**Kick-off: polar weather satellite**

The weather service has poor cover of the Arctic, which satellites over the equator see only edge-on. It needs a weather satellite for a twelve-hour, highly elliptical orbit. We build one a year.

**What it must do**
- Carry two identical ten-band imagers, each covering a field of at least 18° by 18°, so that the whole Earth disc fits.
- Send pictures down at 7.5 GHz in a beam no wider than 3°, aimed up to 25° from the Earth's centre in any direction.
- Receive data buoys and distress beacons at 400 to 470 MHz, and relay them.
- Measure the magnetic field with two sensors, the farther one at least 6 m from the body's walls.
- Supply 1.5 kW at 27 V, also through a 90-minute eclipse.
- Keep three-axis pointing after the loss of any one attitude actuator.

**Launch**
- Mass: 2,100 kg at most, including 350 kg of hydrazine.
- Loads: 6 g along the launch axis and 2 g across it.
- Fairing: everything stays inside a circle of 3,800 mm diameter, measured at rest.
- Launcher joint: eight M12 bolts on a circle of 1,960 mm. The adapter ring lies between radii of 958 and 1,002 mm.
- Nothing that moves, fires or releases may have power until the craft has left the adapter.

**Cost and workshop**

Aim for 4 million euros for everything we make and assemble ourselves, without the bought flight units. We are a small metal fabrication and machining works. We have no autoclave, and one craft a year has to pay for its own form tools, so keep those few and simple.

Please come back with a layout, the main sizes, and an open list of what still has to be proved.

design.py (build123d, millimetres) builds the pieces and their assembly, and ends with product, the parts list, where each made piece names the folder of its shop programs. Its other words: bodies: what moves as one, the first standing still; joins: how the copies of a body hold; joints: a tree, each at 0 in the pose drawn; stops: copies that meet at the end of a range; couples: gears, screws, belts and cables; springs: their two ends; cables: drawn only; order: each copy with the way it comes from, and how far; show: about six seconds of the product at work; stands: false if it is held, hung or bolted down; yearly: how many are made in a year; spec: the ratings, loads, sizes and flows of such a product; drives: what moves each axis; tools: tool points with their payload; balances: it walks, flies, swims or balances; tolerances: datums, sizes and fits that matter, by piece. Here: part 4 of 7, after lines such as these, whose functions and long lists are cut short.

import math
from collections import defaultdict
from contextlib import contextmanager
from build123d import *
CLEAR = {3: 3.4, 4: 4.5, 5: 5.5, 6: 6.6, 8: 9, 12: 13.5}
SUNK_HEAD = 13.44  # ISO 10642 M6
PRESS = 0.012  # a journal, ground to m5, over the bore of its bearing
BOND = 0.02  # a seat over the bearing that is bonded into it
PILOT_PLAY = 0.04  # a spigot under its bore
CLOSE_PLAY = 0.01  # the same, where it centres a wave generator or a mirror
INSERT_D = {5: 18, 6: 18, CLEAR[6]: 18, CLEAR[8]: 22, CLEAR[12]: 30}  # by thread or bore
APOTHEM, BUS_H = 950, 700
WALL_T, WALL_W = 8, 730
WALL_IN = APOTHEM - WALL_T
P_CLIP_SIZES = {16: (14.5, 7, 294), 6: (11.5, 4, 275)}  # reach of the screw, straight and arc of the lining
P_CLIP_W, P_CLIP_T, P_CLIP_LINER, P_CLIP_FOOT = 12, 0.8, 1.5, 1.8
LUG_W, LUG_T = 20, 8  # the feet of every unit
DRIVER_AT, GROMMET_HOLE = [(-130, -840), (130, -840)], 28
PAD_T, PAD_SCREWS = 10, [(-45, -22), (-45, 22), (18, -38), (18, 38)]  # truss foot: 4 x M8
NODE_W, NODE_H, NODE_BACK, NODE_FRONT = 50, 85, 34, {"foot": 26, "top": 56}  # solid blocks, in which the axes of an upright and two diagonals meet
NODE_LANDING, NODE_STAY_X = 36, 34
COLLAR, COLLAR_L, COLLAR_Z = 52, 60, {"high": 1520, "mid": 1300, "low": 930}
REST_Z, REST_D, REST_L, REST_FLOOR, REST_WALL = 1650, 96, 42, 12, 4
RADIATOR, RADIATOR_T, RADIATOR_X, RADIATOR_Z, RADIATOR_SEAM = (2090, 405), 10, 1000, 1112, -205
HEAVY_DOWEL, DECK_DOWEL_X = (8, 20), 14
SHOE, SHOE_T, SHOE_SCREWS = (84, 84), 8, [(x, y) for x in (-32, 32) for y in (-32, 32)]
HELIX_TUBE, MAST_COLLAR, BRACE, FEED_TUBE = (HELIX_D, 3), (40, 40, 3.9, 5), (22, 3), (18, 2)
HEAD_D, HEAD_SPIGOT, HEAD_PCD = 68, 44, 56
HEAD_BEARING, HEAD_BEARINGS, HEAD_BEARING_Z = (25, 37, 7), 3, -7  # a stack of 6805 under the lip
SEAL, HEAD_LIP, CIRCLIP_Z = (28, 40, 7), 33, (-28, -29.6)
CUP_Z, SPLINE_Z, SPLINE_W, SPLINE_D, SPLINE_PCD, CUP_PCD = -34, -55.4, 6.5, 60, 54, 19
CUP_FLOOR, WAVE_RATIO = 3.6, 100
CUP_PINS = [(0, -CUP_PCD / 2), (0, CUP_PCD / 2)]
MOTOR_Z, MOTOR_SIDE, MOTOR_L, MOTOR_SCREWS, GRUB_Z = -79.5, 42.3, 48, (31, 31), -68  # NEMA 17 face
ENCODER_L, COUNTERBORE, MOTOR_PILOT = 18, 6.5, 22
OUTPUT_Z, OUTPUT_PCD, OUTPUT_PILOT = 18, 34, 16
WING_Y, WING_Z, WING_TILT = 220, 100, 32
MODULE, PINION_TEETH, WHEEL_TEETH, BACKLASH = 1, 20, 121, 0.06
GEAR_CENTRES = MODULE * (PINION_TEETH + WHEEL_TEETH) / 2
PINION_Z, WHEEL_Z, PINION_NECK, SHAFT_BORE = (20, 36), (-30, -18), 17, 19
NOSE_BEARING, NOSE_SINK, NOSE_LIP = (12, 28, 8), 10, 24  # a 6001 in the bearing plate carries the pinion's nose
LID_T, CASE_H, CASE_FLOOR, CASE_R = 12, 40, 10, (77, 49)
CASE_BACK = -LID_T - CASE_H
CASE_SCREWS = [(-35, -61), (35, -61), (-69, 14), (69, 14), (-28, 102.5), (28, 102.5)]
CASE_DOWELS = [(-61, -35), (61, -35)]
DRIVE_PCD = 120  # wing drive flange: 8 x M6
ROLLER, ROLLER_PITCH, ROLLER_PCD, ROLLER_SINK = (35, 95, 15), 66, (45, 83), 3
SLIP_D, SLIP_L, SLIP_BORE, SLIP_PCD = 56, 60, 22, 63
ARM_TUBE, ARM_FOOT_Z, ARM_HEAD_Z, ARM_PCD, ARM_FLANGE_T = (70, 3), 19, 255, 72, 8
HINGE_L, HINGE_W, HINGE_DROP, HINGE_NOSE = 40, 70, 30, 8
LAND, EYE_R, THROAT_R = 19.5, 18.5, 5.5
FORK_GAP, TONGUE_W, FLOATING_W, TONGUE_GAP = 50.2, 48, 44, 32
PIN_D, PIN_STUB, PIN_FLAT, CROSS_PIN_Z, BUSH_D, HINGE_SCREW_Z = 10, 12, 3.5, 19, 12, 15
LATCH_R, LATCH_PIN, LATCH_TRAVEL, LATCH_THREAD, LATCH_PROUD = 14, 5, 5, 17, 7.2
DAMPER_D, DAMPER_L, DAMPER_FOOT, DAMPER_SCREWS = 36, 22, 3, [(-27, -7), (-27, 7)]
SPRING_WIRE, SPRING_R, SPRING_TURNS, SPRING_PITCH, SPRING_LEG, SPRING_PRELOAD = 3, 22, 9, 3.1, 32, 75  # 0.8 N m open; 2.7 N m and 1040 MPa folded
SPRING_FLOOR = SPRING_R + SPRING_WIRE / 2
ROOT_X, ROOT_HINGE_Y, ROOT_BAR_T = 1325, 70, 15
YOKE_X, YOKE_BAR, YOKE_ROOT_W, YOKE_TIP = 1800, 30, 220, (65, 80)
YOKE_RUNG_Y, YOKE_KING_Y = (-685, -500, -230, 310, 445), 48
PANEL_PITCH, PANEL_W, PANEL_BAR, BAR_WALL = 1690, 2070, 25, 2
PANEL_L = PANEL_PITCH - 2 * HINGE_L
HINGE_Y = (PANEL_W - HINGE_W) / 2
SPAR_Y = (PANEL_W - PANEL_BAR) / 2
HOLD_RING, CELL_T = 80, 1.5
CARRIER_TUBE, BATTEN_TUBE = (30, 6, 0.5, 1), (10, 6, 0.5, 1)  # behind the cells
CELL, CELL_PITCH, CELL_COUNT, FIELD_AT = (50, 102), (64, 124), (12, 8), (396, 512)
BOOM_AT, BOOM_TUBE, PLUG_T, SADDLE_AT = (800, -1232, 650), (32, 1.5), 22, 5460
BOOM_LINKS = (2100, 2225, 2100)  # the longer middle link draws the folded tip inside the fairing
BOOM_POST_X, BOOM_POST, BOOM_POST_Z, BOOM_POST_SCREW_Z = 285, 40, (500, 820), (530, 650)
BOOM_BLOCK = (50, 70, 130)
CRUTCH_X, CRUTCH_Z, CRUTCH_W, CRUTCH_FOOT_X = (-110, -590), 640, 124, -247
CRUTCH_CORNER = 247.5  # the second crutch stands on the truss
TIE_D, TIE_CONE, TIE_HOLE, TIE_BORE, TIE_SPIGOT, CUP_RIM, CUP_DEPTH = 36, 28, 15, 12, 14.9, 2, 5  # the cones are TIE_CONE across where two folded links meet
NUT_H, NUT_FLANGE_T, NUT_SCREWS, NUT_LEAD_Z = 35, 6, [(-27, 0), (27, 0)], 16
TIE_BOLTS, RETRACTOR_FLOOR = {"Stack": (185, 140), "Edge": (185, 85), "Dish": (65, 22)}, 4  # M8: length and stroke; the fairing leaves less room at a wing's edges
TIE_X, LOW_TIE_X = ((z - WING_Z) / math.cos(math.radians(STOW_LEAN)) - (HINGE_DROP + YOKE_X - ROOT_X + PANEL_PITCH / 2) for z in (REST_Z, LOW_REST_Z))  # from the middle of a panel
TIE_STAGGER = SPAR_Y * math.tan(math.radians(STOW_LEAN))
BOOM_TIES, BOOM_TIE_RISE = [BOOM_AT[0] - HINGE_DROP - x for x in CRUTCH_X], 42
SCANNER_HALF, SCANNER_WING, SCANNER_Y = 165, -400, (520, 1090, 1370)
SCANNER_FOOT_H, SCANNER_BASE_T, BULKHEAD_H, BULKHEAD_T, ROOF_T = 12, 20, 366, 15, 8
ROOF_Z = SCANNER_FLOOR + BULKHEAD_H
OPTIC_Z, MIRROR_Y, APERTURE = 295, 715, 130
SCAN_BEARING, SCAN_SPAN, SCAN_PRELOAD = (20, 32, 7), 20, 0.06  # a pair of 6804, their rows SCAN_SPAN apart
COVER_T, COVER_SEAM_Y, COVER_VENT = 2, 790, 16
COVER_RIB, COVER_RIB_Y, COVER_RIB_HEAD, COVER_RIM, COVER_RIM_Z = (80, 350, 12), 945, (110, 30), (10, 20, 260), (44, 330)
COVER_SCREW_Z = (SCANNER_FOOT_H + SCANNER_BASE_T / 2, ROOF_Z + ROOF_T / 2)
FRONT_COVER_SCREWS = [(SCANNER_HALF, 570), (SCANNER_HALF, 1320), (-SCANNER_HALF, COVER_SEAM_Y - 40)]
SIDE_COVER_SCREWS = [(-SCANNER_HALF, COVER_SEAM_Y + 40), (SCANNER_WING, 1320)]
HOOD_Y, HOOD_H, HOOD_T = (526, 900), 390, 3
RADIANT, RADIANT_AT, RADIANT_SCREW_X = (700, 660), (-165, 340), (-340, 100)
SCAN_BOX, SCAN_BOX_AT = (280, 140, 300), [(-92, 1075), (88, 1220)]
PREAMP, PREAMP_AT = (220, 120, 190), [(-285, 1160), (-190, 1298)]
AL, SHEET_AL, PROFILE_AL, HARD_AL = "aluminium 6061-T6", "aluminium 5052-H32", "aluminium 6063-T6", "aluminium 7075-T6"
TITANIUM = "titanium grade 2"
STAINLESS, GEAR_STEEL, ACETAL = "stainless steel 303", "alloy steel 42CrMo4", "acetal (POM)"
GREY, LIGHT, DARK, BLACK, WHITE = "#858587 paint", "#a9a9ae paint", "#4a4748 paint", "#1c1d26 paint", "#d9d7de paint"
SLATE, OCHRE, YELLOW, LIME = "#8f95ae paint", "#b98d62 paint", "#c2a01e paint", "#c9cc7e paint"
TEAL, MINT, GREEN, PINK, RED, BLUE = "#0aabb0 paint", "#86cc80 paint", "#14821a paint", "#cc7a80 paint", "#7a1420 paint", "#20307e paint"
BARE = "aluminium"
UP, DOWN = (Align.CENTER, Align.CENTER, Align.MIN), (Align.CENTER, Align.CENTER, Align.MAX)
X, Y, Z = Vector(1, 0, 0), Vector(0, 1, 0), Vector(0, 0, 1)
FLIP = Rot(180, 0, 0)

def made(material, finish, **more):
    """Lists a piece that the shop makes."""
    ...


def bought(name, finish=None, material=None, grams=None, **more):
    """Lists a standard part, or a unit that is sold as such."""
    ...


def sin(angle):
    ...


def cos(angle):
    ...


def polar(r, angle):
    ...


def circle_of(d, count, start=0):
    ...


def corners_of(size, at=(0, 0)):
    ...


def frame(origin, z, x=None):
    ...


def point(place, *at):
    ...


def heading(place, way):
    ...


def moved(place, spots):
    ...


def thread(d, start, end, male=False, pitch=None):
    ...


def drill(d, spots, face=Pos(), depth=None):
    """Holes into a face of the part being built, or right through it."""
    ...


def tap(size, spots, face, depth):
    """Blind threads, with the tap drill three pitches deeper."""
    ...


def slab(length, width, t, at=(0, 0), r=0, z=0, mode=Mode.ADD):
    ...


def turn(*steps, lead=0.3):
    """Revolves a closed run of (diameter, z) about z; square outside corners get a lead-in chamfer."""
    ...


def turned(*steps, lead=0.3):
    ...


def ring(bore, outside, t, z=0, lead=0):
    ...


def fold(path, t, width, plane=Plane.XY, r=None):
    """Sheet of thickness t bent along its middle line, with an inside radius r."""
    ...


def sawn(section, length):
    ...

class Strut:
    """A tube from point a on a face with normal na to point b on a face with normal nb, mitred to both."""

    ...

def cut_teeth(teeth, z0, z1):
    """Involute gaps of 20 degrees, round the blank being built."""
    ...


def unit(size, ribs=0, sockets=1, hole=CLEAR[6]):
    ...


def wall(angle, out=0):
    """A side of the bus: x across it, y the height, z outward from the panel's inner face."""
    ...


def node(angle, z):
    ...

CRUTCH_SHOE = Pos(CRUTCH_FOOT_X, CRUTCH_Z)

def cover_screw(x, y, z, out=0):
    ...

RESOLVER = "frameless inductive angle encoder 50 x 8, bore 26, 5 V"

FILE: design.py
@bought(RESOLVER, "green", "aluminium", 22)
def make_encoder_stator():
    return ring(35, 50, 8)


@bought(RESOLVER, "steel", "steel", 20)
def make_encoder_rotor():
    return ring(26, 34.4, 8)


def scanner_cover(path, screws, vented=False):
    with BuildPart() as cover:
        fold(path, COVER_T, ROOF_Z + ROOF_T + 4 - SCANNER_FOOT_H, Plane.XY.offset(SCANNER_FOOT_H))
        for x, y in screws:
            for z in COVER_SCREW_Z:
                drill(5, [(0, 0)], cover_screw(x, y, z, COVER_T), COVER_T)
        if vented:
            drill(COVER_VENT, [(0, OPTIC_Z)], Location(Plane.XZ.offset(-SCANNER_Y[0])))
    return cover.part


@made(SHEET_AL, WHITE)
def make_scanner_front_cover():
    x, y = SCANNER_HALF + COVER_T / 2, SCANNER_Y[0] - COVER_T / 2 - 0.5
    return scanner_cover([(x, SCANNER_Y[2] - 1), (x, y), (-x, y), (-x, COVER_SEAM_Y - 1)], FRONT_COVER_SCREWS, vented=True)


@made(SHEET_AL, WHITE)
def make_scanner_side_cover():
    near, far, y = -SCANNER_HALF - COVER_T / 2, SCANNER_WING - COVER_T / 2, SCANNER_Y[1] - COVER_T / 2 - 0.5
    return scanner_cover([(near, COVER_SEAM_Y + 1), (near, y), (far, y), (far, SCANNER_Y[2] - 1)], SIDE_COVER_SCREWS)


@made(AL, WHITE)
def make_cover_rib():
    width, height, t = COVER_RIB
    with BuildPart() as rib:
        slab(width, height, t, (0, height / 2), r=6)
        slab(*COVER_RIB_HEAD, t, (0, height - COVER_RIB_HEAD[1] / 2), r=6)
    return rib.part


@made(AL, WHITE)
def make_cover_rim():
    with BuildPart() as rim:
        slab(*COVER_RIM)
    return rim.part


@made(SHEET_AL, WHITE)
def make_scanner_hood():
    """Half of the sun shade over the optical port."""
    x, y = SCANNER_HALF - 3, (HOOD_Y[1] - HOOD_Y[0] - HOOD_T) / 2
    with BuildPart() as hood:
        fold([(-x, 0), (-x, -y), (x, -y), (x, 0)], HOOD_T, HOOD_H, r=6)
        slab(20, 200, 60, (x, 0), z=HOOD_H - 60, mode=Mode.SUBTRACT)
    return hood.part


@made(AL, WHITE)
def make_radiant_cooler():
    with BuildPart() as plate:
        slab(*RADIANT, RADIATOR_T, RADIANT_AT, r=5)
        drill(CLEAR[4], [(x, z) for x in RADIANT_SCREW_X for z in COVER_SCREW_Z])
    return plate.part


@bought("scan servo and power unit 27 V 60 W, two axes of 5 A", WHITE, "aluminium", 13000)
def make_scan_electronics():
    return unit(SCAN_BOX, 2, sockets=5)


@bought("video processing unit 27 V 40 W, fused outputs", WHITE, "aluminium", 13000)
def make_video_unit():
    return unit(SCAN_BOX, 3, sockets=5)


@bought("detector preamplifier unit 27 V 15 W", WHITE, "aluminium", 5500)
def make_preamplifier():
    return unit(PREAMP, 1)


# ======== Gear head: z = 0 is its mounting face, the output points to +z

@made(AL, BARE)
def make_gear_head_housing():
    spigot, bore, groove, (near, far) = HEAD_SPIGOT - PILOT_PLAY, HEAD_BEARING[1] + BOND, HEAD_BEARING[1] + 2, CIRCLIP_Z
    back = SPLINE_Z - SPLINE_W - 2.1
    with BuildPart() as housing:
        turn((SEAL[1], 3), (spigot, 3), (spigot, 0), (HEAD_D, 0), (HEAD_D, back), (SPLINE_D, back), (SPLINE_D, SPLINE_Z), (46, SPLINE_Z), (46, CUP_Z + 1),
             (bore, CUP_Z + 1), (bore, far), (groove, far), (groove, near), (bore, near),  # groove to DIN 472
             (bore, HEAD_BEARING_Z), (HEAD_LIP, HEAD_BEARING_Z), (HEAD_LIP, 3 - SEAL[2]), (SEAL[1], 3 - SEAL[2]))
        tap(5, circle_of(HEAD_PCD, 4, 45), Pos(), 12)
        tap(3, circle_of(SPLINE_PCD, 4), Pos(0, 0, SPLINE_Z) * FLIP, 8)
    return housing.part


@made(AL, BARE)
def make_motor_adapter():
    top, pilot, seat = SPLINE_Z - SPLINE_W, SPLINE_D - CLOSE_PLAY, MOTOR_PILOT + CLOSE_PLAY
    with BuildPart() as adapter:
        turn((seat, MOTOR_Z), (HEAD_D, MOTOR_Z), (HEAD_D, top - 2.5), (pilot, top - 2.5), (pilot, top), (45, top), (45, top - 1.5), (seat, top - 1.5))
        drill(CLEAR[3], circle_of(SPLINE_PCD, 4) + corners_of(MOTOR_SCREWS))
        drill(COUNTERBORE, corners_of(MOTOR_SCREWS), Pos(0, 0, top), top - MOTOR_Z - 6)
        drill(COUNTERBORE, circle_of(SPLINE_PCD, 4), Pos(0, 0, MOTOR_Z) * FLIP, 5)
        drill(4.5, [(0, 0)], frame((0, HEAD_D / 2, GRUB_Z), Y), HEAD_D / 2)  # for the set screw's key
    return adapter.part


def head_shaft(*nose):
    """Runs in the stack of bearings, with the flexspline screwed and pinned to its inner end."""
    journal = HEAD_BEARING[0] + PRESS
    turn((0, CUP_Z - 3), (11 - PILOT_PLAY, CUP_Z - 3), (11 - PILOT_PLAY, CUP_Z), (journal, CUP_Z), (journal, HEAD_BEARING_Z), (SEAL[0], HEAD_BEARING_Z), *nose)
    tap(3, circle_of(CUP_PCD, 6), Pos(0, 0, CUP_Z) * FLIP, 8)
    drill(3, CUP_PINS, Pos(0, 0, CUP_Z) * FLIP, 8)


@made(STAINLESS, "stainless steel")
def make_gimbal_shaft():
    pilot = OUTPUT_PILOT - PILOT_PLAY
    with BuildPart() as shaft:
        head_shaft((SEAL[0], OUTPUT_Z - 10), (42, OUTPUT_Z - 10), (42, OUTPUT_Z), (pilot, OUTPUT_Z), (pilot, OUTPUT_Z + 4), (0, OUTPUT_Z + 4))
        drill(4, circle_of(OUTPUT_PCD, 4, 45))
    return shaft.part


def pinion_blank():
    tip, nose, end = MODULE * (PINION_TEETH + 2), NOSE_BEARING[0] + PRESS, NOSE_BEARING[2] - NOSE_SINK - CASE_BACK
    with BuildPart() as blank:
        head_shaft((SEAL[0], 5), (PINION_NECK, 5), (PINION_NECK, PINION_Z[0]), (tip, PINION_Z[0]), (tip, PINION_Z[1]), (nose, PINION_Z[1]), (nose, end), (0, end))
    return blank.part


@made(GEAR_STEEL, "blackened steel")
def make_pinion_shaft():
    with BuildPart() as shaft:
        add(pinion_blank())
        cut_teeth(PINION_TEETH, *PINION_Z)
    return shaft.part


@made(STAINLESS, "stainless steel")
def make_bearing_spacer():
    """The flexspline's boss presses it on the inner rings."""
    return ring(HEAD_BEARING[0] + 0.1, 28.5, CIRCLIP_Z[0] - CUP_Z)


@bought("BEARING 6805")
def make_bearing_6805_outer():
    return ring(29, *HEAD_BEARING[1:])


@bought("BEARING 6805")
def make_bearing_6805_inner():
    return ring(HEAD_BEARING[0], 28.8, HEAD_BEARING[2])


@bought("BEARING 6804")
def make_bearing_6804_outer():
    return ring(24, *SCAN_BEARING[1:])


@bought("BEARING 6804")
def make_bearing_6804_inner():
    return ring(SCAN_BEARING[0], 23.8, SCAN_BEARING[2])


@bought("BEARING 6001")
def make_bearing_6001_outer():
    return ring(17.3, *NOSE_BEARING[1:])


@bought("BEARING 6001")
def make_bearing_6001_inner():
    return ring(NOSE_BEARING[0], 17.1, NOSE_BEARING[2])


@bought("bore circlip without lugs 37 x 1.5, constant section 2.5, groove 39 x 1.6", "blackened spring steel", "spring steel", 3.2, flexible=True)
def make_bore_circlip():
    with BuildPart() as clip:
        add(ring(HEAD_BEARING[1] - 3, HEAD_BEARING[1] + 2, 1.5))
        slab(20, 7, 1.5, (18, 0), mode=Mode.SUBTRACT)
    return clip.part


@bought("rotary shaft seal 28 x 40 x 7, type A, FKM", "black rubber", "rubber FKM", 10)
def make_shaft_seal():
    bore, outside, width = SEAL
    return turned((outside, 0), (outside, width), (bore + 2, width), (bore, 2), (bore + 2, 1), (bore + 4, width - 2), (outside - 3, width - 2), (outside - 3, 0), lead=0)


REDUCER = "strain wave reducer, cup component set 17, 100 to 1, 24 N m, Oldham hub bored 5"


@bought(REDUCER, "grey steel", "cast iron", 75)
def make_circular_spline():
    with BuildPart() as spline:
        add(ring(43.3, SPLINE_D - 0.02, SPLINE_W, SPLINE_Z - SPLINE_W, lead=0.5))
        drill(3.5, circle_of(SPLINE_PCD, 12))  # the four that clear the motor take screws
    return spline.part


@bought(REDUCER, "bright steel", "alloy steel", 30)
def make_flexspline():
    rim = SPLINE_Z - SPLINE_W
    with BuildPart() as cup:
        turn((11, CUP_Z), (27.2, CUP_Z), (27.2, CUP_Z - 0.3), (39, CUP_Z - 0.3), (42.9, CUP_Z - 2.2), (42.9, rim), (41.4, rim), (41.4, CUP_Z - 2.4),
             (38.4, CUP_Z - 0.9), (27.2, CUP_Z - 0.9), (27.2, CUP_Z - CUP_FLOOR), (11, CUP_Z - CUP_FLOOR), lead=0.5)
        drill(3.5, circle_of(CUP_PCD, 6))
        drill(3, CUP_PINS)
    return cup.part


@bought(REDUCER, "bright steel", "bearing steel", 50, threads=[thread(3, (0, 2.5, GRUB_Z), (0, 9.4, GRUB_Z))])
def make_wave_generator():
    with BuildPart() as plug:
        turn((5, SPLINE_Z), (41, SPLINE_Z), (41, SPLINE_Z - 6.2), (18.8, SPLINE_Z - 6.2), (18.8, GRUB_Z - 3), (5, GRUB_Z - 3), lead=0)
        drill(3, [(0, 0)], frame((0, 10, GRUB_Z), Y), 10)
    return plug.part


STEPPER = "NEMA stepper motor 17, 42 x 48, D shaft 5, 0.55 N m, 1.7 A, vacuum-rated, with absolute SSI encoder of 4096 turns"


@bought(STEPPER, "black paint", "laminated steel", 400, threads=[thread(3, (*at, 0), (*at, -4.5)) for at in corners_of(MOTOR_SCREWS)])
def make_stepper_stator():
    with BuildPart() as motor:
        slab(MOTOR_SIDE, MOTOR_SIDE, MOTOR_L, z=-MOTOR_L)
        chamfer(motor.edges().filter_by(Axis.Z), 4.5)
        Cylinder(MOTOR_PILOT / 2, 2, align=UP)
        Cylinder(19, MOTOR_L + ENCODER_L, align=DOWN)
        drill(5.06, [(0, 0)], Pos(0, 0, 2), MOTOR_L)
        drill(26, [(0, 0)], Pos(0, 0, -8), 30)
        drill(3, corners_of(MOTOR_SCREWS), depth=4.5)
    return motor.part


@bought(STEPPER, "ground steel", "stainless steel 303", 90)
def make_stepper_rotor():
    with BuildPart() as rotor:
        turn((0, 24), (5, 24), (5, -8.1), (25.6, -8.1), (25.6, -37.9), (5, -37.9), (5, -45), (0, -45), lead=0)
        slab(5, 2, 15, (0, 3), z=9, mode=Mode.SUBTRACT)  # the flat
    return rotor.part


# ======== Wing drive: z = 0 is the side panel's inner face, z points outboard, the pinion lies at +y

def gear_outline(inset, z, t, mode=Mode.ADD):
    large, small = (r - inset for r in CASE_R)
    slant = math.degrees(math.asin((large - small) / GEAR_CENTRES))
    (x0, y0), (x1, y1) = polar(large, slant), polar(small, slant)
    with BuildSketch(Plane.XY.offset(z)) as outline:
        with BuildLine():
            low = ThreePointArc((-x0, y0), (0, -large), (x0, y0))
            high = ThreePointArc((x1, GEAR_CENTRES + y1), (0, GEAR_CENTRES + small), (-x1, GEAR_CENTRES + y1))
            Line(low @ 1, high @ 0)
            Line(high @ 1, low @ 0)
        make_face()
    extrude(outline.sketch, t, dir=Z, mode=mode)

@made(AL, BARE)
def make_bearing_plate():
    with BuildPart() as plate:
        gear_outline(0, -LID_T, LID_T)
        drill(ROLLER[1], [(0, 0)], depth=ROLLER_SINK)
        drill(ROLLER_PITCH + 7, [(0, 0)])
        drill(NOSE_BEARING[1] + BOND, [(0, GEAR_CENTRES)], depth=NOSE_SINK)
        drill(NOSE_LIP, [(0, GEAR_CENTRES)])
        drill(4, circle_of(ROLLER_PCD[1], 8))
        drill(6, circle_of(DRIVE_PCD, 8, 22.5))
        drill(5, CASE_SCREWS)
        drill(3, CASE_DOWELS)
    return plate.part


@made(AL, BARE)
def make_gear_case():
    floor = CASE_BACK + CASE_FLOOR
    with BuildPart() as case:
        gear_outline(0, CASE_BACK, CASE_H)
        gear_outline(13, floor, CASE_H, Mode.SUBTRACT)
        drill(HEAD_BEARING[1] + BOND, [(0, 0)], Pos(0, 0, floor), HEAD_BEARING[2])
        drill(HEAD_LIP, [(0, 0)])
        drill(HEAD_SPIGOT, [(0, GEAR_CENTRES)])
        drill(CLEAR[5], moved(Pos(0, GEAR_CENTRES), circle_of(HEAD_PCD, 4, 45)) + CASE_SCREWS)
        drill(3, circle_of(SLIP_PCD, 3, -90))
        drill(3.1, CASE_DOWELS, Pos(0, 0, -LID_T), 7)
    return case.part


SLIP_END = CASE_BACK - SLIP_L - 10


def drive_wheel_blank():
    tip, journal, floor = MODULE * (WHEEL_TEETH + 2), HEAD_BEARING[0] + PRESS, CASE_BACK + CASE_FLOOR
    pilot, stub_d = ROLLER[0] - PILOT_PLAY, SLIP_BORE - PILOT_PLAY
    return turned((SHAFT_BORE, 2), (pilot, 2), (pilot, -ROLLER_SINK), (58, -ROLLER_SINK), (58, WHEEL_Z[1]), (tip, WHEEL_Z[1]), (tip, WHEEL_Z[0]), (28, WHEEL_Z[0]),
                  (28, floor), (journal, floor), (journal, CASE_BACK + 2), (stub_d, CASE_BACK + 2), (stub_d, SLIP_END), (SHAFT_BORE, SLIP_END))


@made(HARD_AL, "dark grey anodised aluminium")
def make_drive_wheel():
    """Gear wheel and hollow main shaft in one."""
    with BuildPart() as wheel:
        add(drive_wheel_blank())
        cut_teeth(WHEEL_TEETH, *WHEEL_Z)
        drill(CLEAR[4], circle_of(ROLLER_PCD[0], 8))
    return wheel.part


CROSSED_ROLLER = "bolted crossed roller bearing 35 x 95 x 15, static 22.3 kN"


@bought(CROSSED_ROLLER, "ground steel", "bearing steel", 371)
def make_main_bearing_outer():
    d, width = ROLLER_PITCH + 0.5, ROLLER[2]
    with BuildPart() as outer:
        turn((d, 0), (ROLLER[1], 0), (ROLLER[1], width), (d, width), (d, width / 2 + 4.2), (d + 8.4, width / 2), (d, width / 2 - 4.2), lead=0.7)
        drill(CLEAR[4], circle_of(ROLLER_PCD[1], 8))
        drill(8, circle_of(ROLLER_PCD[1], 8), Pos(0, 0, width), 4.4)
    return outer.part


@bought(CROSSED_ROLLER, "ground steel", "bearing steel", 249, threads=[thread(4, (*at, ROLLER[2]), (*at, 0)) for at in circle_of(ROLLER_PCD[0], 8)])
def make_main_bearing_inner():
    d, width = ROLLER_PITCH, ROLLER[2]
    with BuildPart() as inner:
        turn((ROLLER[0], 0), (d, 0), (d, width / 2 - 4.2), (d + 8.4, width / 2), (d, width / 2 + 4.2), (d, width), (ROLLER[0], width), lead=0.7)
        drill(4, circle_of(ROLLER_PCD[0], 8))
    return inner.part


SLIP_RING = "through-bore slip ring 22 x 56, 2 rings of 50 A and 6 of 2 A"


@bought(SLIP_RING, "black paint", "aluminium", 260)
def make_slip_ring_stator():
    with BuildPart() as stator:
        turn((32.1, 0), (70, 0), (70, -3), (SLIP_D, -3), (SLIP_D, -SLIP_L), (32.1, -SLIP_L), lead=0)
        drill(CLEAR[3], circle_of(SLIP_PCD, 3, -90))
    return stator.part


@bought(SLIP_RING, "gold", "brass", 140, threads=[thread(3, (0, SLIP_BORE / 2, -SLIP_L - 5), (0, 16, -SLIP_L - 5))])
def make_slip_ring_rotor():
    with BuildPart() as rotor:
        add(ring(SLIP_BORE, 32, SLIP_L + 9, -SLIP_L - 10))
        drill(3, [(0, 0)], frame((0, 17, -SLIP_L - 5), Y), 10)
    return rotor.part


@made(AL, GREY)
def make_arm_foot():
    pilot, seat, spigot = ROLLER[0] - PILOT_PLAY, ROLLER[2] - ROLLER_SINK, ARM_TUBE[0] - 2 * ARM_TUBE[1] - 0.3
    with BuildPart() as foot:
        turn((SHAFT_BORE, seat - 4), (pilot, seat - 4), (pilot, seat), (58, seat), (58, seat + 2), (82, seat + 2), (82, ARM_FOOT_Z), (spigot, ARM_FOOT_Z),
             (spigot, ARM_FOOT_Z + 3), (SHAFT_BORE, ARM_FOOT_Z + 3))
        drill(CLEAR[4], circle_of(ROLLER_PCD[0], 8))
    return foot.part


@bought("silicone sleeve 19 x 1, 150 long", "black rubber", "silicone", 10)
def make_shaft_liner():
    """Keeps the array's leads off the bore of the hollow shaft."""
    return ring(SHAFT_BORE - 2, SHAFT_BORE - 0.1, 150, SLIP_END - 3)


@made(AL, GREY)
def make_arm_tube():
    return sawn(ARM_TUBE, ARM_HEAD_Z - ARM_FLANGE_T - ARM_FOOT_Z)


ARM_FLANGE_PCD = 104
SPOOL_L = ROOT_X - HINGE_L - ROOT_BAR_T - WALL_IN - ARM_HEAD_Z


@made(AL, RED)
def make_arm_flange():
    with BuildPart() as flange:
        add(ring(58, 145, ARM_FLANGE_T))
        drill(6, circle_of(ARM_FLANGE_PCD, 4))
    return flange.part


@made(AL, BLUE)
def make_wing_spool():
    with BuildPart() as spool:
        turn((50, -3), (57.7, -3), (57.7, 0), (120, 0), (120, 8), (88, 8), (88, SPOOL_L), (50, SPOOL_L))
        drill(CLEAR[6], circle_of(ARM_FLANGE_PCD, 4))
        tap(6, circle_of(ARM_PCD, 4, 45), Pos(0, 0, SPOOL_L), 17)
    return spool.part


def leaf_screws(*centres):
    return [(y + side * HINGE_SCREW_Z, 0) for y in centres for side in (-1, 1)]


@made(AL, BARE)
def make_root_bar():
    with BuildPart() as bar:
        slab(YOKE_ROOT_W, 80, ROOT_BAR_T, r=20)
        drill(GROMMET_HOLE, [(0, 0)])
        drill(CLEAR[6], circle_of(ARM_PCD, 4, 45))
        drill(6, leaf_screws(-ROOT_HINGE_Y, ROOT_HINGE_Y))
    return bar.part


# ======== Hinge: the pin is the z axis, a leaf lies at -x

def leaf(gap, width, square=False):
    """A block with two lugs. The other leaf lands on the lugs' backs at 180 degrees, or on their square noses at 90."""
    low = LAND - 2 * HINGE_DROP
    centre = Vector(THROAT_R - HINGE_NOSE, -math.sqrt((EYE_R + THROAT_R) ** 2 - (HINGE_NOSE - THROAT_R) ** 2))
    throat = centre.normalized() * EYE_R
    crown = [polar(EYE_R, -10), (LAND, 4), (LAND, LAND)] if square else [polar(EYE_R, 85), (-12, LAND)]
    with BuildSketch(Plane.XY.offset(-HINGE_W / 2)) as side:
        with BuildLine():
            Polyline(*crown, (10 - HINGE_L, LAND), (-HINGE_L, 0), (-HINGE_L, low), (-HINGE_NOSE, low), (-HINGE_NOSE, centre.Y))
            RadiusArc((-HINGE_NOSE, centre.Y), throat, THROAT_R)
            ThreePointArc(throat, polar(EYE_R, -45), crown[0])
        make_face()
    extrude(side.sketch, HINGE_W, dir=Z)
    for z, t in [(-gap / 2, gap)] + ([(width / 2, HINGE_W), (-width / 2 - HINGE_W, HINGE_W)] if width < HINGE_W else []):
        slab(4 * HINGE_L, 4 * LAND, t, (0, LAND), z=z, mode=Mode.SUBTRACT)
    slab(4 * HINGE_L, 2 * SPRING_FLOOR, TONGUE_GAP, z=-TONGUE_GAP / 2, mode=Mode.SUBTRACT)
    drill(CLEAR[6], leaf_screws(0), LEAF_NOSE, HINGE_L)


LEAF_NOSE = frame((-HINGE_NOSE, -HINGE_DROP, 0), X, Z)


def fork(square):
    with BuildPart() as outer:
        leaf(FORK_GAP, HINGE_W, square)
        drill(BUSH_D, [(0, 0)])
        drill(10, [(-LATCH_R, 0)])  # M10 x 1 for the latch
        drill(4, DAMPER_SCREWS)
        drill(6, [(0, 0)], LEAF_NOSE, HINGE_L)  # the stop screw
    return outer.part


@made(HARD_AL, BARE)
def make_hinge_fork():
    return fork(False)


@made(HARD_AL, BARE)
def make_root_fork():
    return fork(True)


def tongue(width):
    with BuildPart() as inner:
        leaf(TONGUE_GAP, width)
        drill(PIN_D, [(0, 0)])
        drill(LATCH_PIN + 0.3, [(LATCH_R, 0)])
        drill(3, [(0, -CROSS_PIN_Z), (0, CROSS_PIN_Z)], Location(Plane.XZ))
    return inner.part


@made(HARD_AL, BARE)
def make_hinge_tongue():
    return tongue(TONGUE_W)


@made(HARD_AL, BARE)
def make_floating_tongue():
    """The second hinge of a line floats 2 each way, so that a warm frame may grow beside a cold one."""
    return tongue(FLOATING_W)


def hinge_pin_blank():
    return ring(0, PIN_D - 0.03, HINGE_W + PIN_STUB - 0.5, -HINGE_W / 2 - PIN_STUB, lead=0.5)


@made(STAINLESS, "stainless steel")
def make_hinge_pin():
    """A cross pin makes it turn with the tongue; its flat drives the damper."""
    with BuildPart() as pin:
        add(hinge_pin_blank())
        slab(PIN_D, PIN_D, PIN_STUB, (0, PIN_FLAT + PIN_D / 2), z=-HINGE_W / 2 - PIN_STUB, mode=Mode.SUBTRACT)
        drill(3, [(0, CROSS_PIN_Z)], Location(Plane.XZ))
    return pin.part


@made(ACETAL, "white plastic")
def make_spring_arbor():
    return ring(PIN_D + 0.2, 36, TONGUE_GAP - 0.6, 0.3 - TONGUE_GAP / 2, lead=0.3)


@made("stainless spring steel 301", "stainless steel")
def make_hinge_spring():
    """Folding winds it tighter."""
    rise = SPRING_TURNS * SPRING_PITCH
    with BuildPart() as spring:
        add(ring(2 * SPRING_R - SPRING_WIRE - 0.02, 2 * SPRING_R + SPRING_WIRE + 0.02, rise + SPRING_WIRE + 0.02, -(rise + SPRING_WIRE + 0.02) / 2))
        for side in (-1, 1):
            with Locations(frame((0, -SPRING_R, side * rise / 2), X * side)):
                Cylinder(SPRING_WIRE / 2, SPRING_LEG, align=UP)
    return spring.part


@bought("flanged composite bush 10 x 12 x 9, flange 18", "tin-plated steel", "mild steel strip with sintered bronze and PTFE lining", 3.4)
def make_hinge_bush():
    return turned((PIN_D, 1), (18, 1), (18, 0), (BUSH_D + 0.04, 0), (BUSH_D + 0.04, -8), (PIN_D, -8), lead=0)


def spring_pin(length):
    """As fitted: it is 3.4 across when free."""
    with BuildPart() as pin:
        turn((1.8, -length), (2.4, -length), (3, 0.6 - length), (3, -0.6), (2.4, 0), (1.8, 0), lead=0)
        slab(0.36, 3, length, (0, -1.5), z=-length, mode=Mode.SUBTRACT)
    return pin.part


@bought("slotted spring pin ISO 8752 3 x 24, heavy duty, 6.32 kN", "blackened spring steel", "spring steel", 0.8)
def make_cross_pin():
    return spring_pin(24)


@bought("slotted spring pin ISO 8752 3 x 10, heavy duty, 6.32 kN", "blackened spring steel", "spring steel", 0.3)
def make_cup_pin():
    """Two of them share a flexspline's torque with its screws."""
    return spring_pin(10)


LATCH = "index plunger M10x1, pin 5, travel 5, no rest position"


@bought(LATCH, "stainless steel", "stainless steel", 13, threads=[thread(10, (0, 0, 0), (0, 0, -LATCH_THREAD), male=True, pitch=1)])
def make_latch_body():
    with BuildPart() as body:
        with BuildSketch():
            RegularPolygon(6.5, 6, major_radius=False)
        extrude(amount=6)
        Cylinder(5, LATCH_THREAD, align=DOWN)
        drill(LATCH_PIN + 0.06, [(0, 0)])
    return body.part


@bought(LATCH, "stainless steel", "hardened steel", 10)
def make_latch_pin():
    """Its own spring keeps it on the tongue's side until the hole comes round."""
    tip = -LATCH_THREAD - LATCH_TRAVEL
    return turned((0, tip), (LATCH_PIN, tip), (LATCH_PIN, 6.3), (13, 6.3), (14, 13), (21, 18), (21, 21), (12, 26.3), (0, 26.3), lead=0.4)


@bought("thin nut ISO 8675 M10x1", "stainless steel", "stainless steel", 6, threads=[thread(10, (0, 0, 0), (0, 0, 5), pitch=1)])
def make_latch_nut():
    return nut(10, 16, 5)


DAMPER = "rotary vane damper 36 x 22, D bore 10, 200 degrees, 10 N m, adjustable"  # set to 30 N m s/rad; 60 at a wing's root and yoke


@bought(DAMPER, BARE, "aluminium", 50)
def make_damper_body():
    with BuildPart() as body:
        Cylinder(DAMPER_D / 2, DAMPER_L, align=UP)
        slab(33, 26, DAMPER_FOOT, (-16.5, 0), r=5)
        drill(CLEAR[4], DAMPER_SCREWS)
        drill(16.1, [(0, 0)], FLIP, DAMPER_L - 2)
    return body.part


@bought(DAMPER, "stainless steel", "stainless steel", 25)
def make_damper_rotor():
    with BuildPart() as rotor:
        add(ring(0, 16, DAMPER_L - 3, 0.5))
        with BuildSketch():
            Circle(PIN_D / 2)
            with Locations((0, -PIN_FLAT - 0.03)):
                Rectangle(PIN_D, PIN_D, align=(Align.CENTER, Align.MAX), mode=Mode.SUBTRACT)
        extrude(amount=PIN_STUB + 1, mode=Mode.SUBTRACT)
    return rotor.part


# ======== Launch hold-downs

def cup_mouth(z):
    """From the rim to the floor of a cup of 90 degrees whose gauge circle lies at z."""
    return (TIE_D, z + CUP_RIM), (TIE_CONE + 2 * CUP_RIM, z + CUP_RIM), (TIE_CONE - 2 * CUP_DEPTH, z - CUP_DEPTH)


TIE_RISE = HINGE_DROP - PANEL_BAR / 2
TIE_FOOT = (TIE_SPIGOT, -PANEL_BAR / 2), (TIE_SPIGOT, 0)
NUT_LEAD = frame((0, -TIE_D / 2, NUT_LEAD_Z), -Y)


@made(HARD_AL, "dark grey anodised aluminium")
def make_tie_cup():
    """Cup and cone are bonded in with the links folded; their spigots butt, so the bolt doesn't crush the tube."""
    return turned((TIE_BORE, -PANEL_BAR / 2), *TIE_FOOT, (TIE_D, 0), *cup_mouth(TIE_RISE), (TIE_BORE, TIE_RISE - CUP_DEPTH))


@made(HARD_AL, "dark grey anodised aluminium")
def make_tie_cone():
    return turned((TIE_BORE, -PANEL_BAR / 2), *TIE_FOOT, (TIE_D, 0), (TIE_D, TIE_RISE - 4), (TIE_CONE - 8, TIE_RISE + 4), (TIE_BORE, TIE_RISE + 4))


@bought("hold-down release nut M8, 15 kN, two initiators 27 V 3 A, with cup seat", "titanium", TITANIUM, 140, threads=[thread(8, (0, 0, NUT_H - CUP_DEPTH), (0, 0, NUT_H - 25))])
def make_release_nut():
    with BuildPart() as body:
        turn((0, 0), (TIE_D, 0), *cup_mouth(NUT_H), (8, NUT_H - CUP_DEPTH), (8, NUT_H - 25), (0, NUT_H - 25), lead=0)
        slab(70, 28, NUT_FLANGE_T, r=12)
        drill(CLEAR[6], NUT_SCREWS)
    return body.part


def retractor(stroke):
    """Once the nut lets go, its spring draws the bolt clear and keeps it there."""
    top = RETRACTOR_FLOOR + stroke + 8
    return turned((8.1, -PANEL_BAR / 2), *TIE_FOOT, (24, 0), (24, RETRACTOR_FLOOR), (18, RETRACTOR_FLOOR), (18, top + 2), (9, top + 2), (9, top), (13.1, top),
                  (13.1, RETRACTOR_FLOOR), (8.1, RETRACTOR_FLOOR), lead=0)


RETRACTORS = {kind: f"bolt retractor with captive M8 x {length}, stroke {stroke}" for kind, (length, stroke) in TIE_BOLTS.items()}


@bought(RETRACTORS["Stack"], "black anodised aluminium", "aluminium", 70)
def make_stack_retractor():
    return retractor(TIE_BOLTS["Stack"][1])


@bought(RETRACTORS["Stack"], "titanium", "titanium grade 5", 46)
def make_stack_bolt():
    return make_screw(8, TIE_BOLTS["Stack"][0])


@bought(RETRACTORS["Edge"], "black anodised aluminium", "aluminium", 50)
def make_edge_retractor():
    return retractor(TIE_BOLTS["Edge"][1])


@bought(RETRACTORS["Edge"], "titanium", "titanium grade 5", 46)
def make_edge_bolt():
    return make_screw(8, TIE_BOLTS["Edge"][0])


@bought(RETRACTORS["Dish"], BARE, "aluminium", 22)
def make_dish_retractor():
    return retractor(TIE_BOLTS["Dish"][1])


@bought(RETRACTORS["Dish"], "titanium", "titanium grade 5", 18)
def make_dish_bolt():
    return make_screw(8, TIE_BOLTS["Dish"][0])


# ======== Yoke and panels: x outboard, z toward the Sun

YOKE_TUBE, PANEL_TUBE = (YOKE_BAR, YOKE_BAR, BAR_WALL, 2.5), (PANEL_BAR, PANEL_BAR, BAR_WALL, 2.5)
HOLD_TUBE = (HOLD_RING, HOLD_RING, 6, 27)
YOKE_ROOT_X, YOKE_BEAM_X = ROOT_X + HINGE_L + YOKE_BAR / 2, YOKE_X - HINGE_L - YOKE_BAR / 2
YOKE_HALF = PANEL_W / 2 - YOKE_TIP[1]
SPAR_L, RIB_L = (PANEL_L - HOLD_RING) / 2 - PANEL_BAR, (PANEL_L - 3 * PANEL_BAR) / 2
TIE_BARS = ("Near tie spar", "Tie rib", "Far tie spar")
PANEL_TIES = {piece: (TIE_X + k * TIE_STAGGER, k * SPAR_Y) for k, piece in enumerate(TIE_BARS, -1)} | {"Panel centre rib": (LOW_TIE_X, 0)}


def yoke_chord(side):
    return Strut(YOKE_TUBE, (YOKE_ROOT_X, side * YOKE_ROOT_W / 2, 0), Y * side, (YOKE_BEAM_X - YOKE_BAR - 3, side * YOKE_HALF, 0), Y * side)


def yoke_rung(k):
    y = YOKE_RUNG_Y[k]
    a, b = yoke_chord(math.copysign(1, y)).ends
    face = (b - a).cross(Z).normalized() * math.copysign(1, y)
    start = a + (b - a) * ((y - a.Y) / (b - a).Y) + X * (YOKE_BAR / 2 / face.X)
    return Strut(PANEL_TUBE, start, face, (YOKE_BEAM_X - YOKE_BAR / 2, y, 0), X)


@made(AL, YELLOW)
def make_yoke_root():
    with BuildPart() as bar:
        slab(YOKE_BAR, YOKE_BAR, YOKE_ROOT_W, z=-YOKE_ROOT_W / 2)
        drill(6, leaf_screws(-ROOT_HINGE_Y, ROOT_HINGE_Y), frame((0, 0, 0), X, Z))
    return bar.part


@made(AL, YELLOW)
def make_yoke_tip():
    with BuildPart() as block:
        slab(YOKE_TIP[0], YOKE_BAR, YOKE_TIP[1])
        tap(6, leaf_screws(HINGE_Y - YOKE_HALF), frame((YOKE_TIP[0] / 2, 0, 0), X, Z), 15)
    return block.part


@made(AL, YELLOW)
def make_yoke_beam():
    return sawn(YOKE_TUBE, 2 * YOKE_HALF)


@made(AL, YELLOW)
def make_yoke_chord():
    return yoke_chord(1).part()


@made(AL, YELLOW)
def make_yoke_king_post():
    return sawn(PANEL_TUBE, YOKE_BEAM_X - YOKE_ROOT_X - YOKE_BAR)


@made(AL, YELLOW)
def make_yoke_rung_a():
    return yoke_rung(0).part()


@made(AL, YELLOW)
def make_yoke_rung_b():
    return yoke_rung(1).part()


@made(AL, YELLOW)
def make_yoke_rung_c():
    return yoke_rung(2).part()


@made(AL, YELLOW)
def make_yoke_rung_d():
    return yoke_rung(3).part()


@made(AL, YELLOW)
def make_yoke_rung_e():
    return yoke_rung(4).part()


@made(AL, BLACK)
def make_panel_corner():
    with BuildPart() as block:
        slab(PANEL_BAR, PANEL_BAR, HINGE_W, z=-HINGE_W / 2)
        drill(6, leaf_screws(0), frame((0, 0, 0), X, Z))
    return block.part


@made(AL, BLACK)
def make_panel_rail():
    return sawn(PANEL_TUBE, PANEL_W - 2 * HINGE_W)


@made(AL, BLACK)
def make_panel_spar():
    return sawn(PANEL_TUBE, SPAR_L)


@made(AL, BLACK)
def make_panel_cross_rib():
    return sawn(PANEL_TUBE, 2 * SPAR_Y - HOLD_RING)


def tie_bar(bar, at):
    with BuildPart() as tube:
        add(bar)
        drill(TIE_HOLE, [(0, at)], Location(Plane.XZ))
    return tube.part


@made(AL, BLACK)
def make_near_tie_spar():
    return tie_bar(sawn(PANEL_TUBE, SPAR_L), TIE_X - TIE_STAGGER - HOLD_RING / 2)


@made(AL, BLACK)
def make_far_tie_spar():
    return tie_bar(sawn(PANEL_TUBE, SPAR_L), TIE_X + TIE_STAGGER - HOLD_RING / 2)


@made(AL, BLACK)
def make_tie_rib():
    return tie_bar(sawn(PANEL_TUBE, RIB_L), TIE_X - PANEL_BAR / 2)


@made(AL, BLACK)
def make_panel_centre_rib():
    """Its tie lies off the line of the other three, so the folded wing can't rock about them."""
    return tie_bar(sawn(PANEL_TUBE, RIB_L), -LOW_TIE_X - PANEL_BAR / 2)


@made(AL, YELLOW)
def make_stacking_ring():
    """A bumper between the folded panels."""
    return sawn(HOLD_TUBE, 2 * HINGE_DROP - 1)


def cell_row(k):
    return (k - (CELL_COUNT[1] - 1) / 2) * CELL_PITCH[1]


@made(AL, WHITE)
def make_cell_carrier():
    """A flat tube under each row of cells: it bends by 0.5 mm and 5 MPa at 2 g, and being closed it doesn't twist."""
    return sawn(CARRIER_TUBE, PANEL_L - 4)


@made(AL, BLACK)
def make_cell_batten():
    """The thin rib between the fourth row and the fifth."""
    return sawn(BATTEN_TUBE, PANEL_L - 4)


@bought("solar cell field 34 V 110 W: 94 gallium arsenide modules under glass, with interconnects and diodes", "#1f2a58 paint", "glass", 2100)
def make_cell_field():
    columns, rows = CELL_COUNT
    column_x = [(k - (columns - 1) / 2) * CELL_PITCH[0] for k in range(columns)]
    with BuildPart() as field:
        with BuildSketch():
            for row in range(rows):
                used = column_x[1:-1] if row == rows - 1 else column_x  # room for the hinge and the stacking ring
                with Locations(*[(x, cell_row(row)) for x in used]):
                    Rectangle(*CELL)
                with Locations((0, cell_row(row))):
                    Rectangle(2 * used[-1], 3)
            with Locations((column_x[1], 0)):
                Rectangle(3, 2 * cell_row(rows - 1))
        extrude(amount=CELL_T)
    return field.part


# ======== Boom

@made(AL, LIGHT)
def make_boom_tube():
    return sawn(BOOM_TUBE, BOOM_LINKS[0] - 2 * (HINGE_L + PLUG_T))


@made(AL, LIGHT)
def make_middle_boom_tube():
    return sawn(BOOM_TUBE, BOOM_LINKS[1] - 2 * (HINGE_L + PLUG_T))


@made(AL, BARE)
def make_boom_plug():
    spigot = BOOM_TUBE[0] - 2 * BOOM_TUBE[1] - 0.2
    with BuildPart() as plug:
        turn((0, 0), (48, 0), (48, PLUG_T), (spigot, PLUG_T), (spigot, PLUG_T + 40), (0, PLUG_T + 40))
        tap(6, leaf_screws(0), FLIP, 15)
    return plug.part


SADDLE_RISE, SADDLE_T = 44, 20


@made(AL, LIGHT)
def make_boom_saddle():
    with BuildPart() as saddle:
        slab(62, 62 + SADDLE_RISE, SADDLE_T, (0, SADDLE_RISE / 2), r=20)
        drill(BOOM_TUBE[0] + 0.2, [(0, 0)])
        drill(6, leaf_screws(0), Pos(0, SADDLE_RISE))
    return saddle.part


@made(AL, LIGHT)
def make_boom_tie_lug():
    with BuildPart() as lug:
        Cylinder(BOOM_TUBE[0] / 2 + 9, SADDLE_T, align=UP)
        slab(PANEL_BAR, BOOM_TIE_RISE + TIE_D / 2, SADDLE_T, (0, (BOOM_TIE_RISE + TIE_D / 2) / 2))
        drill(BOOM_TUBE[0] + 0.2, [(0, 0)])
        drill(TIE_HOLE, [(0, 0)], frame((0, BOOM_TIE_RISE, SADDLE_T / 2), X))
    return lug.part


MAGNETOMETER_L = 110


@bought("three-axis fluxgate magnetometer 27 V 1 W", LIGHT, "aluminium", 350)
def make_magnetometer():
    with BuildPart() as head:
        slab(48, 48, MAGNETOMETER_L, r=10)
        drill(CLEAR[6], leaf_screws(0))
        drill(12, leaf_screws(0), Pos(0, 0, MAGNETOMETER_L), MAGNETOMETER_L - LUG_T)
    return head.part


@made(AL, LIGHT)
def make_boom_post():
    with BuildPart() as post:
        slab(BOOM_POST, BOOM_POST, BOOM_POST_Z[1] - BOOM_POST_Z[0], z=BOOM_POST_Z[0])
        tap(8, [(z, 0) for z in BOOM_POST_SCREW_Z], frame((0, BOOM_POST / 2, 0), Y, Z), 15)
    return post.part


@made(AL, LIGHT)
def make_boom_block():
    with BuildPart() as block:
        slab(*BOOM_BLOCK, z=-BOOM_BLOCK[2] / 2)
        tap(6, leaf_screws(0), frame((0, -BOOM_BLOCK[1] / 2, 0), -Y, Z), 15)
    return block.part


BOOM_BLOCK_AT = Vector(BOOM_AT) + Y * (HINGE_L + BOOM_BLOCK[1] / 2)


def boom_strut(level):
    return Strut((25, 3), (BOOM_POST_X + BOOM_POST / 2, -APOTHEM - BOOM_POST / 2, BOOM_AT[2] + 125 * level), X, BOOM_BLOCK_AT + Vector(-BOOM_BLOCK[0] / 2, 0, 42 * level), X)


@made(AL, LIGHT)
def make_boom_strut():
    return boom_strut(0).part()


@made(AL, LIGHT)
def make_boom_brace():
    return boom_strut(1).part()


CRUTCH_SEATS = [frame((x, BOOM_AT[1] + NUT_H, BOOM_AT[2] + BOOM_TIE_RISE), -Y, -X) for x in CRUTCH_X]


def crutch_leg(k, root, x, z):
    """From a face at `root` to the back of crutch k."""
    return Strut(BRACE, root.position, heading(root, Z), (CRUTCH_X[k] + x, CRUTCH_SEATS[k].position.Y + REST_FLOOR, CRUTCH_Z + z), Y, vented=True)


def on_boom_post(z):
    return frame((BOOM_POST_X - BOOM_POST / 2, -APOTHEM - BOOM_POST / 2, z), -X)


CRUTCH_LEGS = {"Left crutch leg": crutch_leg(0, wall(270, WALL_T + SHOE_T) * CRUTCH_SHOE, -10, 16),
               "Right crutch leg": crutch_leg(0, on_boom_post(BOOM_POST_Z[1] - 20), 36, 32), "Low crutch leg": crutch_leg(0, on_boom_post(BOOM_POST_Z[0] + 20), 36, 0)}
TRUSS_CRUTCH_LEGS = {"Crutch prop": crutch_leg(1, node(CRUTCH_CORNER, BUS_H + PAD_T + NODE_LANDING) * frame((NODE_FRONT["foot"], 0, 0), X), 0, 6),
                     "Crutch hanger": crutch_leg(1, node(CRUTCH_CORNER, COLLAR_Z["low"]) * frame((COLLAR / 2, 0, 0), X), 0, 46)}


@made(AL, LIGHT)
def make_boom_crutch():
    """Holds one of the folded boom's two release nuts."""
    rise = CRUTCH_SEATS[0].position.Z - CRUTCH_Z
    with BuildPart() as plate:
        slab(CRUTCH_W, rise + TIE_D, REST_FLOOR, (0, rise / 2), r=8, z=-REST_FLOOR)
        drill(6, NUT_SCREWS)
    return plate.part


@made(AL, LIGHT)
def make_left_crutch_leg():
    return CRUTCH_LEGS["Left crutch leg"].part()


@made(AL, LIGHT)
def make_right_crutch_leg():
    return CRUTCH_LEGS["Right crutch leg"].part()


@made(AL, LIGHT)
def make_low_crutch_leg():
    return CRUTCH_LEGS["Low crutch leg"].part()


@made(AL, LIGHT)
def make_crutch_prop():
    return TRUSS_CRUTCH_LEGS["Crutch prop"].part()


@made(AL, LIGHT)
def make_crutch_hanger():
    return TRUSS_CRUTCH_LEGS["Crutch hanger"].part()


# ======== Fasteners

def make_screw(size, length):
    head = {3: 5.5, 4: 7, 5: 8.5, 6: 10, 8: 13, 12: 18}[size]
    key = {3: 2.5, 4: 3, 5: 4, 6: 5, 8: 6, 12: 10}[size]
    with BuildPart() as screw:
        Cylinder(size / 2, length, align=DOWN)
        Cylinder(head / 2, size, align=UP)
        with BuildSketch(Plane.XY.offset(size)):
            RegularPolygon(key / 2, 6, major_radius=False)
        extrude(amount=-0.55 * size, mode=Mode.SUBTRACT)
    return screw.part


def make_grommet(hole, t):
    bore, lip = hole - 6, hole + 3
    return turned((bore, -2), (lip, -2), (lip, 0), (hole, 0), (hole, t), (lip, t), (lip, t + 2), (bore, t + 2), lead=0)


def make_insert(bore, t):
    return ring(bore, INSERT_D[bore], t)


def make_p_clip_band(d):
    t, (reach, _, _) = P_CLIP_T, P_CLIP_SIZES[d]
    loop, bend = d / 2 + P_CLIP_LINER + t / 2, 1.5 + t / 2
    axis, upper = loop + t / 2, P_CLIP_FOOT - t / 2
    fall = math.degrees(math.asin((axis - upper - bend) / (loop + bend)))
    knee = (loop + bend) * cos(fall)
    with BuildPart() as band:
        with BuildLine(Plane.XZ) as path:
            Line((reach + 6, t / 2), (0, t / 2))
            CenterArc((0, axis), loop, -90, -270 - fall)
            CenterArc((knee, upper + bend), bend, 180 - fall, 90 + fall)
            Line((knee, upper), (reach + 6, upper))
        with BuildSketch(Plane((reach + 6, 0, t / 2), x_dir=Y, z_dir=-X)):
            Rectangle(P_CLIP_W, t)
        sweep(path=path.line)
        drill(5.3, [(reach, 0)])
        fillet(band.edges().filter_by(Axis.Z).group_by(Axis.X)[-1], 0.4 * P_CLIP_W)
    return band.part


def make_p_clip_liner(d):
    t, (_, run, arc) = P_CLIP_T, P_CLIP_SIZES[d]
    with BuildPart() as liner:
        with BuildSketch(Plane.YZ) as channel:
            with Locations((0, P_CLIP_LINER / 2)):
                Rectangle(P_CLIP_W + 2.4, 2 * t + P_CLIP_LINER)
            with Locations((0, t / 2)):
                Rectangle(P_CLIP_W + 0.1, t + 0.1, mode=Mode.SUBTRACT)
            with Locations((0, -0.5)):
                Rectangle(P_CLIP_W - 4, 1.2, mode=Mode.SUBTRACT)
        extrude(amount=run)
        revolve(channel.sketch, Axis((0, 0, d / 2 + P_CLIP_LINER + t), Y), arc)
        split(bisect_by=Plane.XY)
    return liner.part


def nut(size, flats, t):
    with BuildPart() as hexagon:
        with BuildSketch():
            RegularPolygon(flats / 2, 6, major_radius=False)
            Circle(size / 2, mode=Mode.SUBTRACT)
        extrude(amount=t)
    return hexagon.part


@bought("socket cap screw M6 x 20, titanium grade 5, non-magnetic", "titanium", "titanium grade 5", 4, threads=[thread(6, (0, 0, 0), (0, 0, -20), male=True)])
def make_titanium_screw():
    return make_screw(6, 20)


@bought("ISO10642 M6x20")
def make_sunk_screw():
    with BuildPart() as screw:
        turn((0, -20), (6, -20), (6, 3 - SUNK_HEAD / 2), (SUNK_HEAD, 0), (0, 0), lead=0)
        with BuildSketch():
            RegularPolygon(2, 6, major_radius=False)
        extrude(amount=-2.5, mode=Mode.SUBTRACT)
    return screw.part


@bought("ISO4035 M12")
def make_coupling_nut():
    return nut(12, 18, 6)


@bought("ISO4762 M6x20")
def make_stop_screw():
    return make_screw(6, 20)


@bought("ISO4035 M6")
def make_stop_nut():
    return nut(6, 10, 3)


@bought("ISO4026 M3x6")
def make_set_screw():
    return ring(0, 3, 6, -6, lead=0.3)


@bought("ISO2338 3x10")
def make_dowel():
    return ring(0, 3, 10, lead=0.3)


@bought("ISO2338 8x20")
def make_heavy_dowel():
    return ring(0, *HEAVY_DOWEL, lead=0.8)

# ======== The lists of the assembly, filled in the order in which the craft goes together

EDGE_BOLT_OUT = TIE_BOLTS["Edge"][0] - TIE_BOLTS["Edge"][1] - RETRACTOR_FLOOR - PANEL_BAR / 2
CRAFT = Pos(0, 0, (SPAR_Y + 4) * sin(WING_TILT) + EDGE_BOLT_OUT * cos(WING_TILT) - WING_Z)  # the tip of a wing's edge bolt is the lowest point
PLACES, BODIES, SOCKETS = defaultdict(list), defaultdict(list, bus=[]), {}
ORDER, JOINS, JOINTS, STOPS, COUPLES, SPRINGS, DRIVES, TOOLS, CABLES = ([] for _ in range(9))
BENCHES, CARRIERS = [ORDER], ["bus"]


def xyz(vector):
    return [round(v, 4) for v in vector]


def spot_on(place, *at):
    return xyz(point(CRAFT * place, *at))


def fit(piece, places, own=Z, way=None, travel=80, then=None, along_with=False, **joined):
    """Sets copies of a piece. Each comes from `own` in its own frame, or from `way` in the craft's.

    `then` is a second move on its way out; weld=[...] and the like name its joins.
    """
    names, steps = [], {}
    for place in places if isinstance(places, list) else [places]:
        PLACES[piece].append(CRAFT * place)
        names.append(f"{piece}-{len(PLACES[piece])}")
        steps.setdefault(tuple(xyz(way or heading(place, own))), []).append(names[-1])
    BODIES[CARRIERS[-1]] += names
    JOINS.extend([name, other, kind] for kind, others in joined.items() for name in names for other in others)
    if along_with:
        BENCHES[-1][-1]["put"] += names
    else:
        BENCHES[-1] += [{"put": put, "path": [xyz(Vector(side) * travel), xyz(then)]} if then else {"put": put, "from": list(side), "travel": travel}
                        for side, put in steps.items()]
    return names
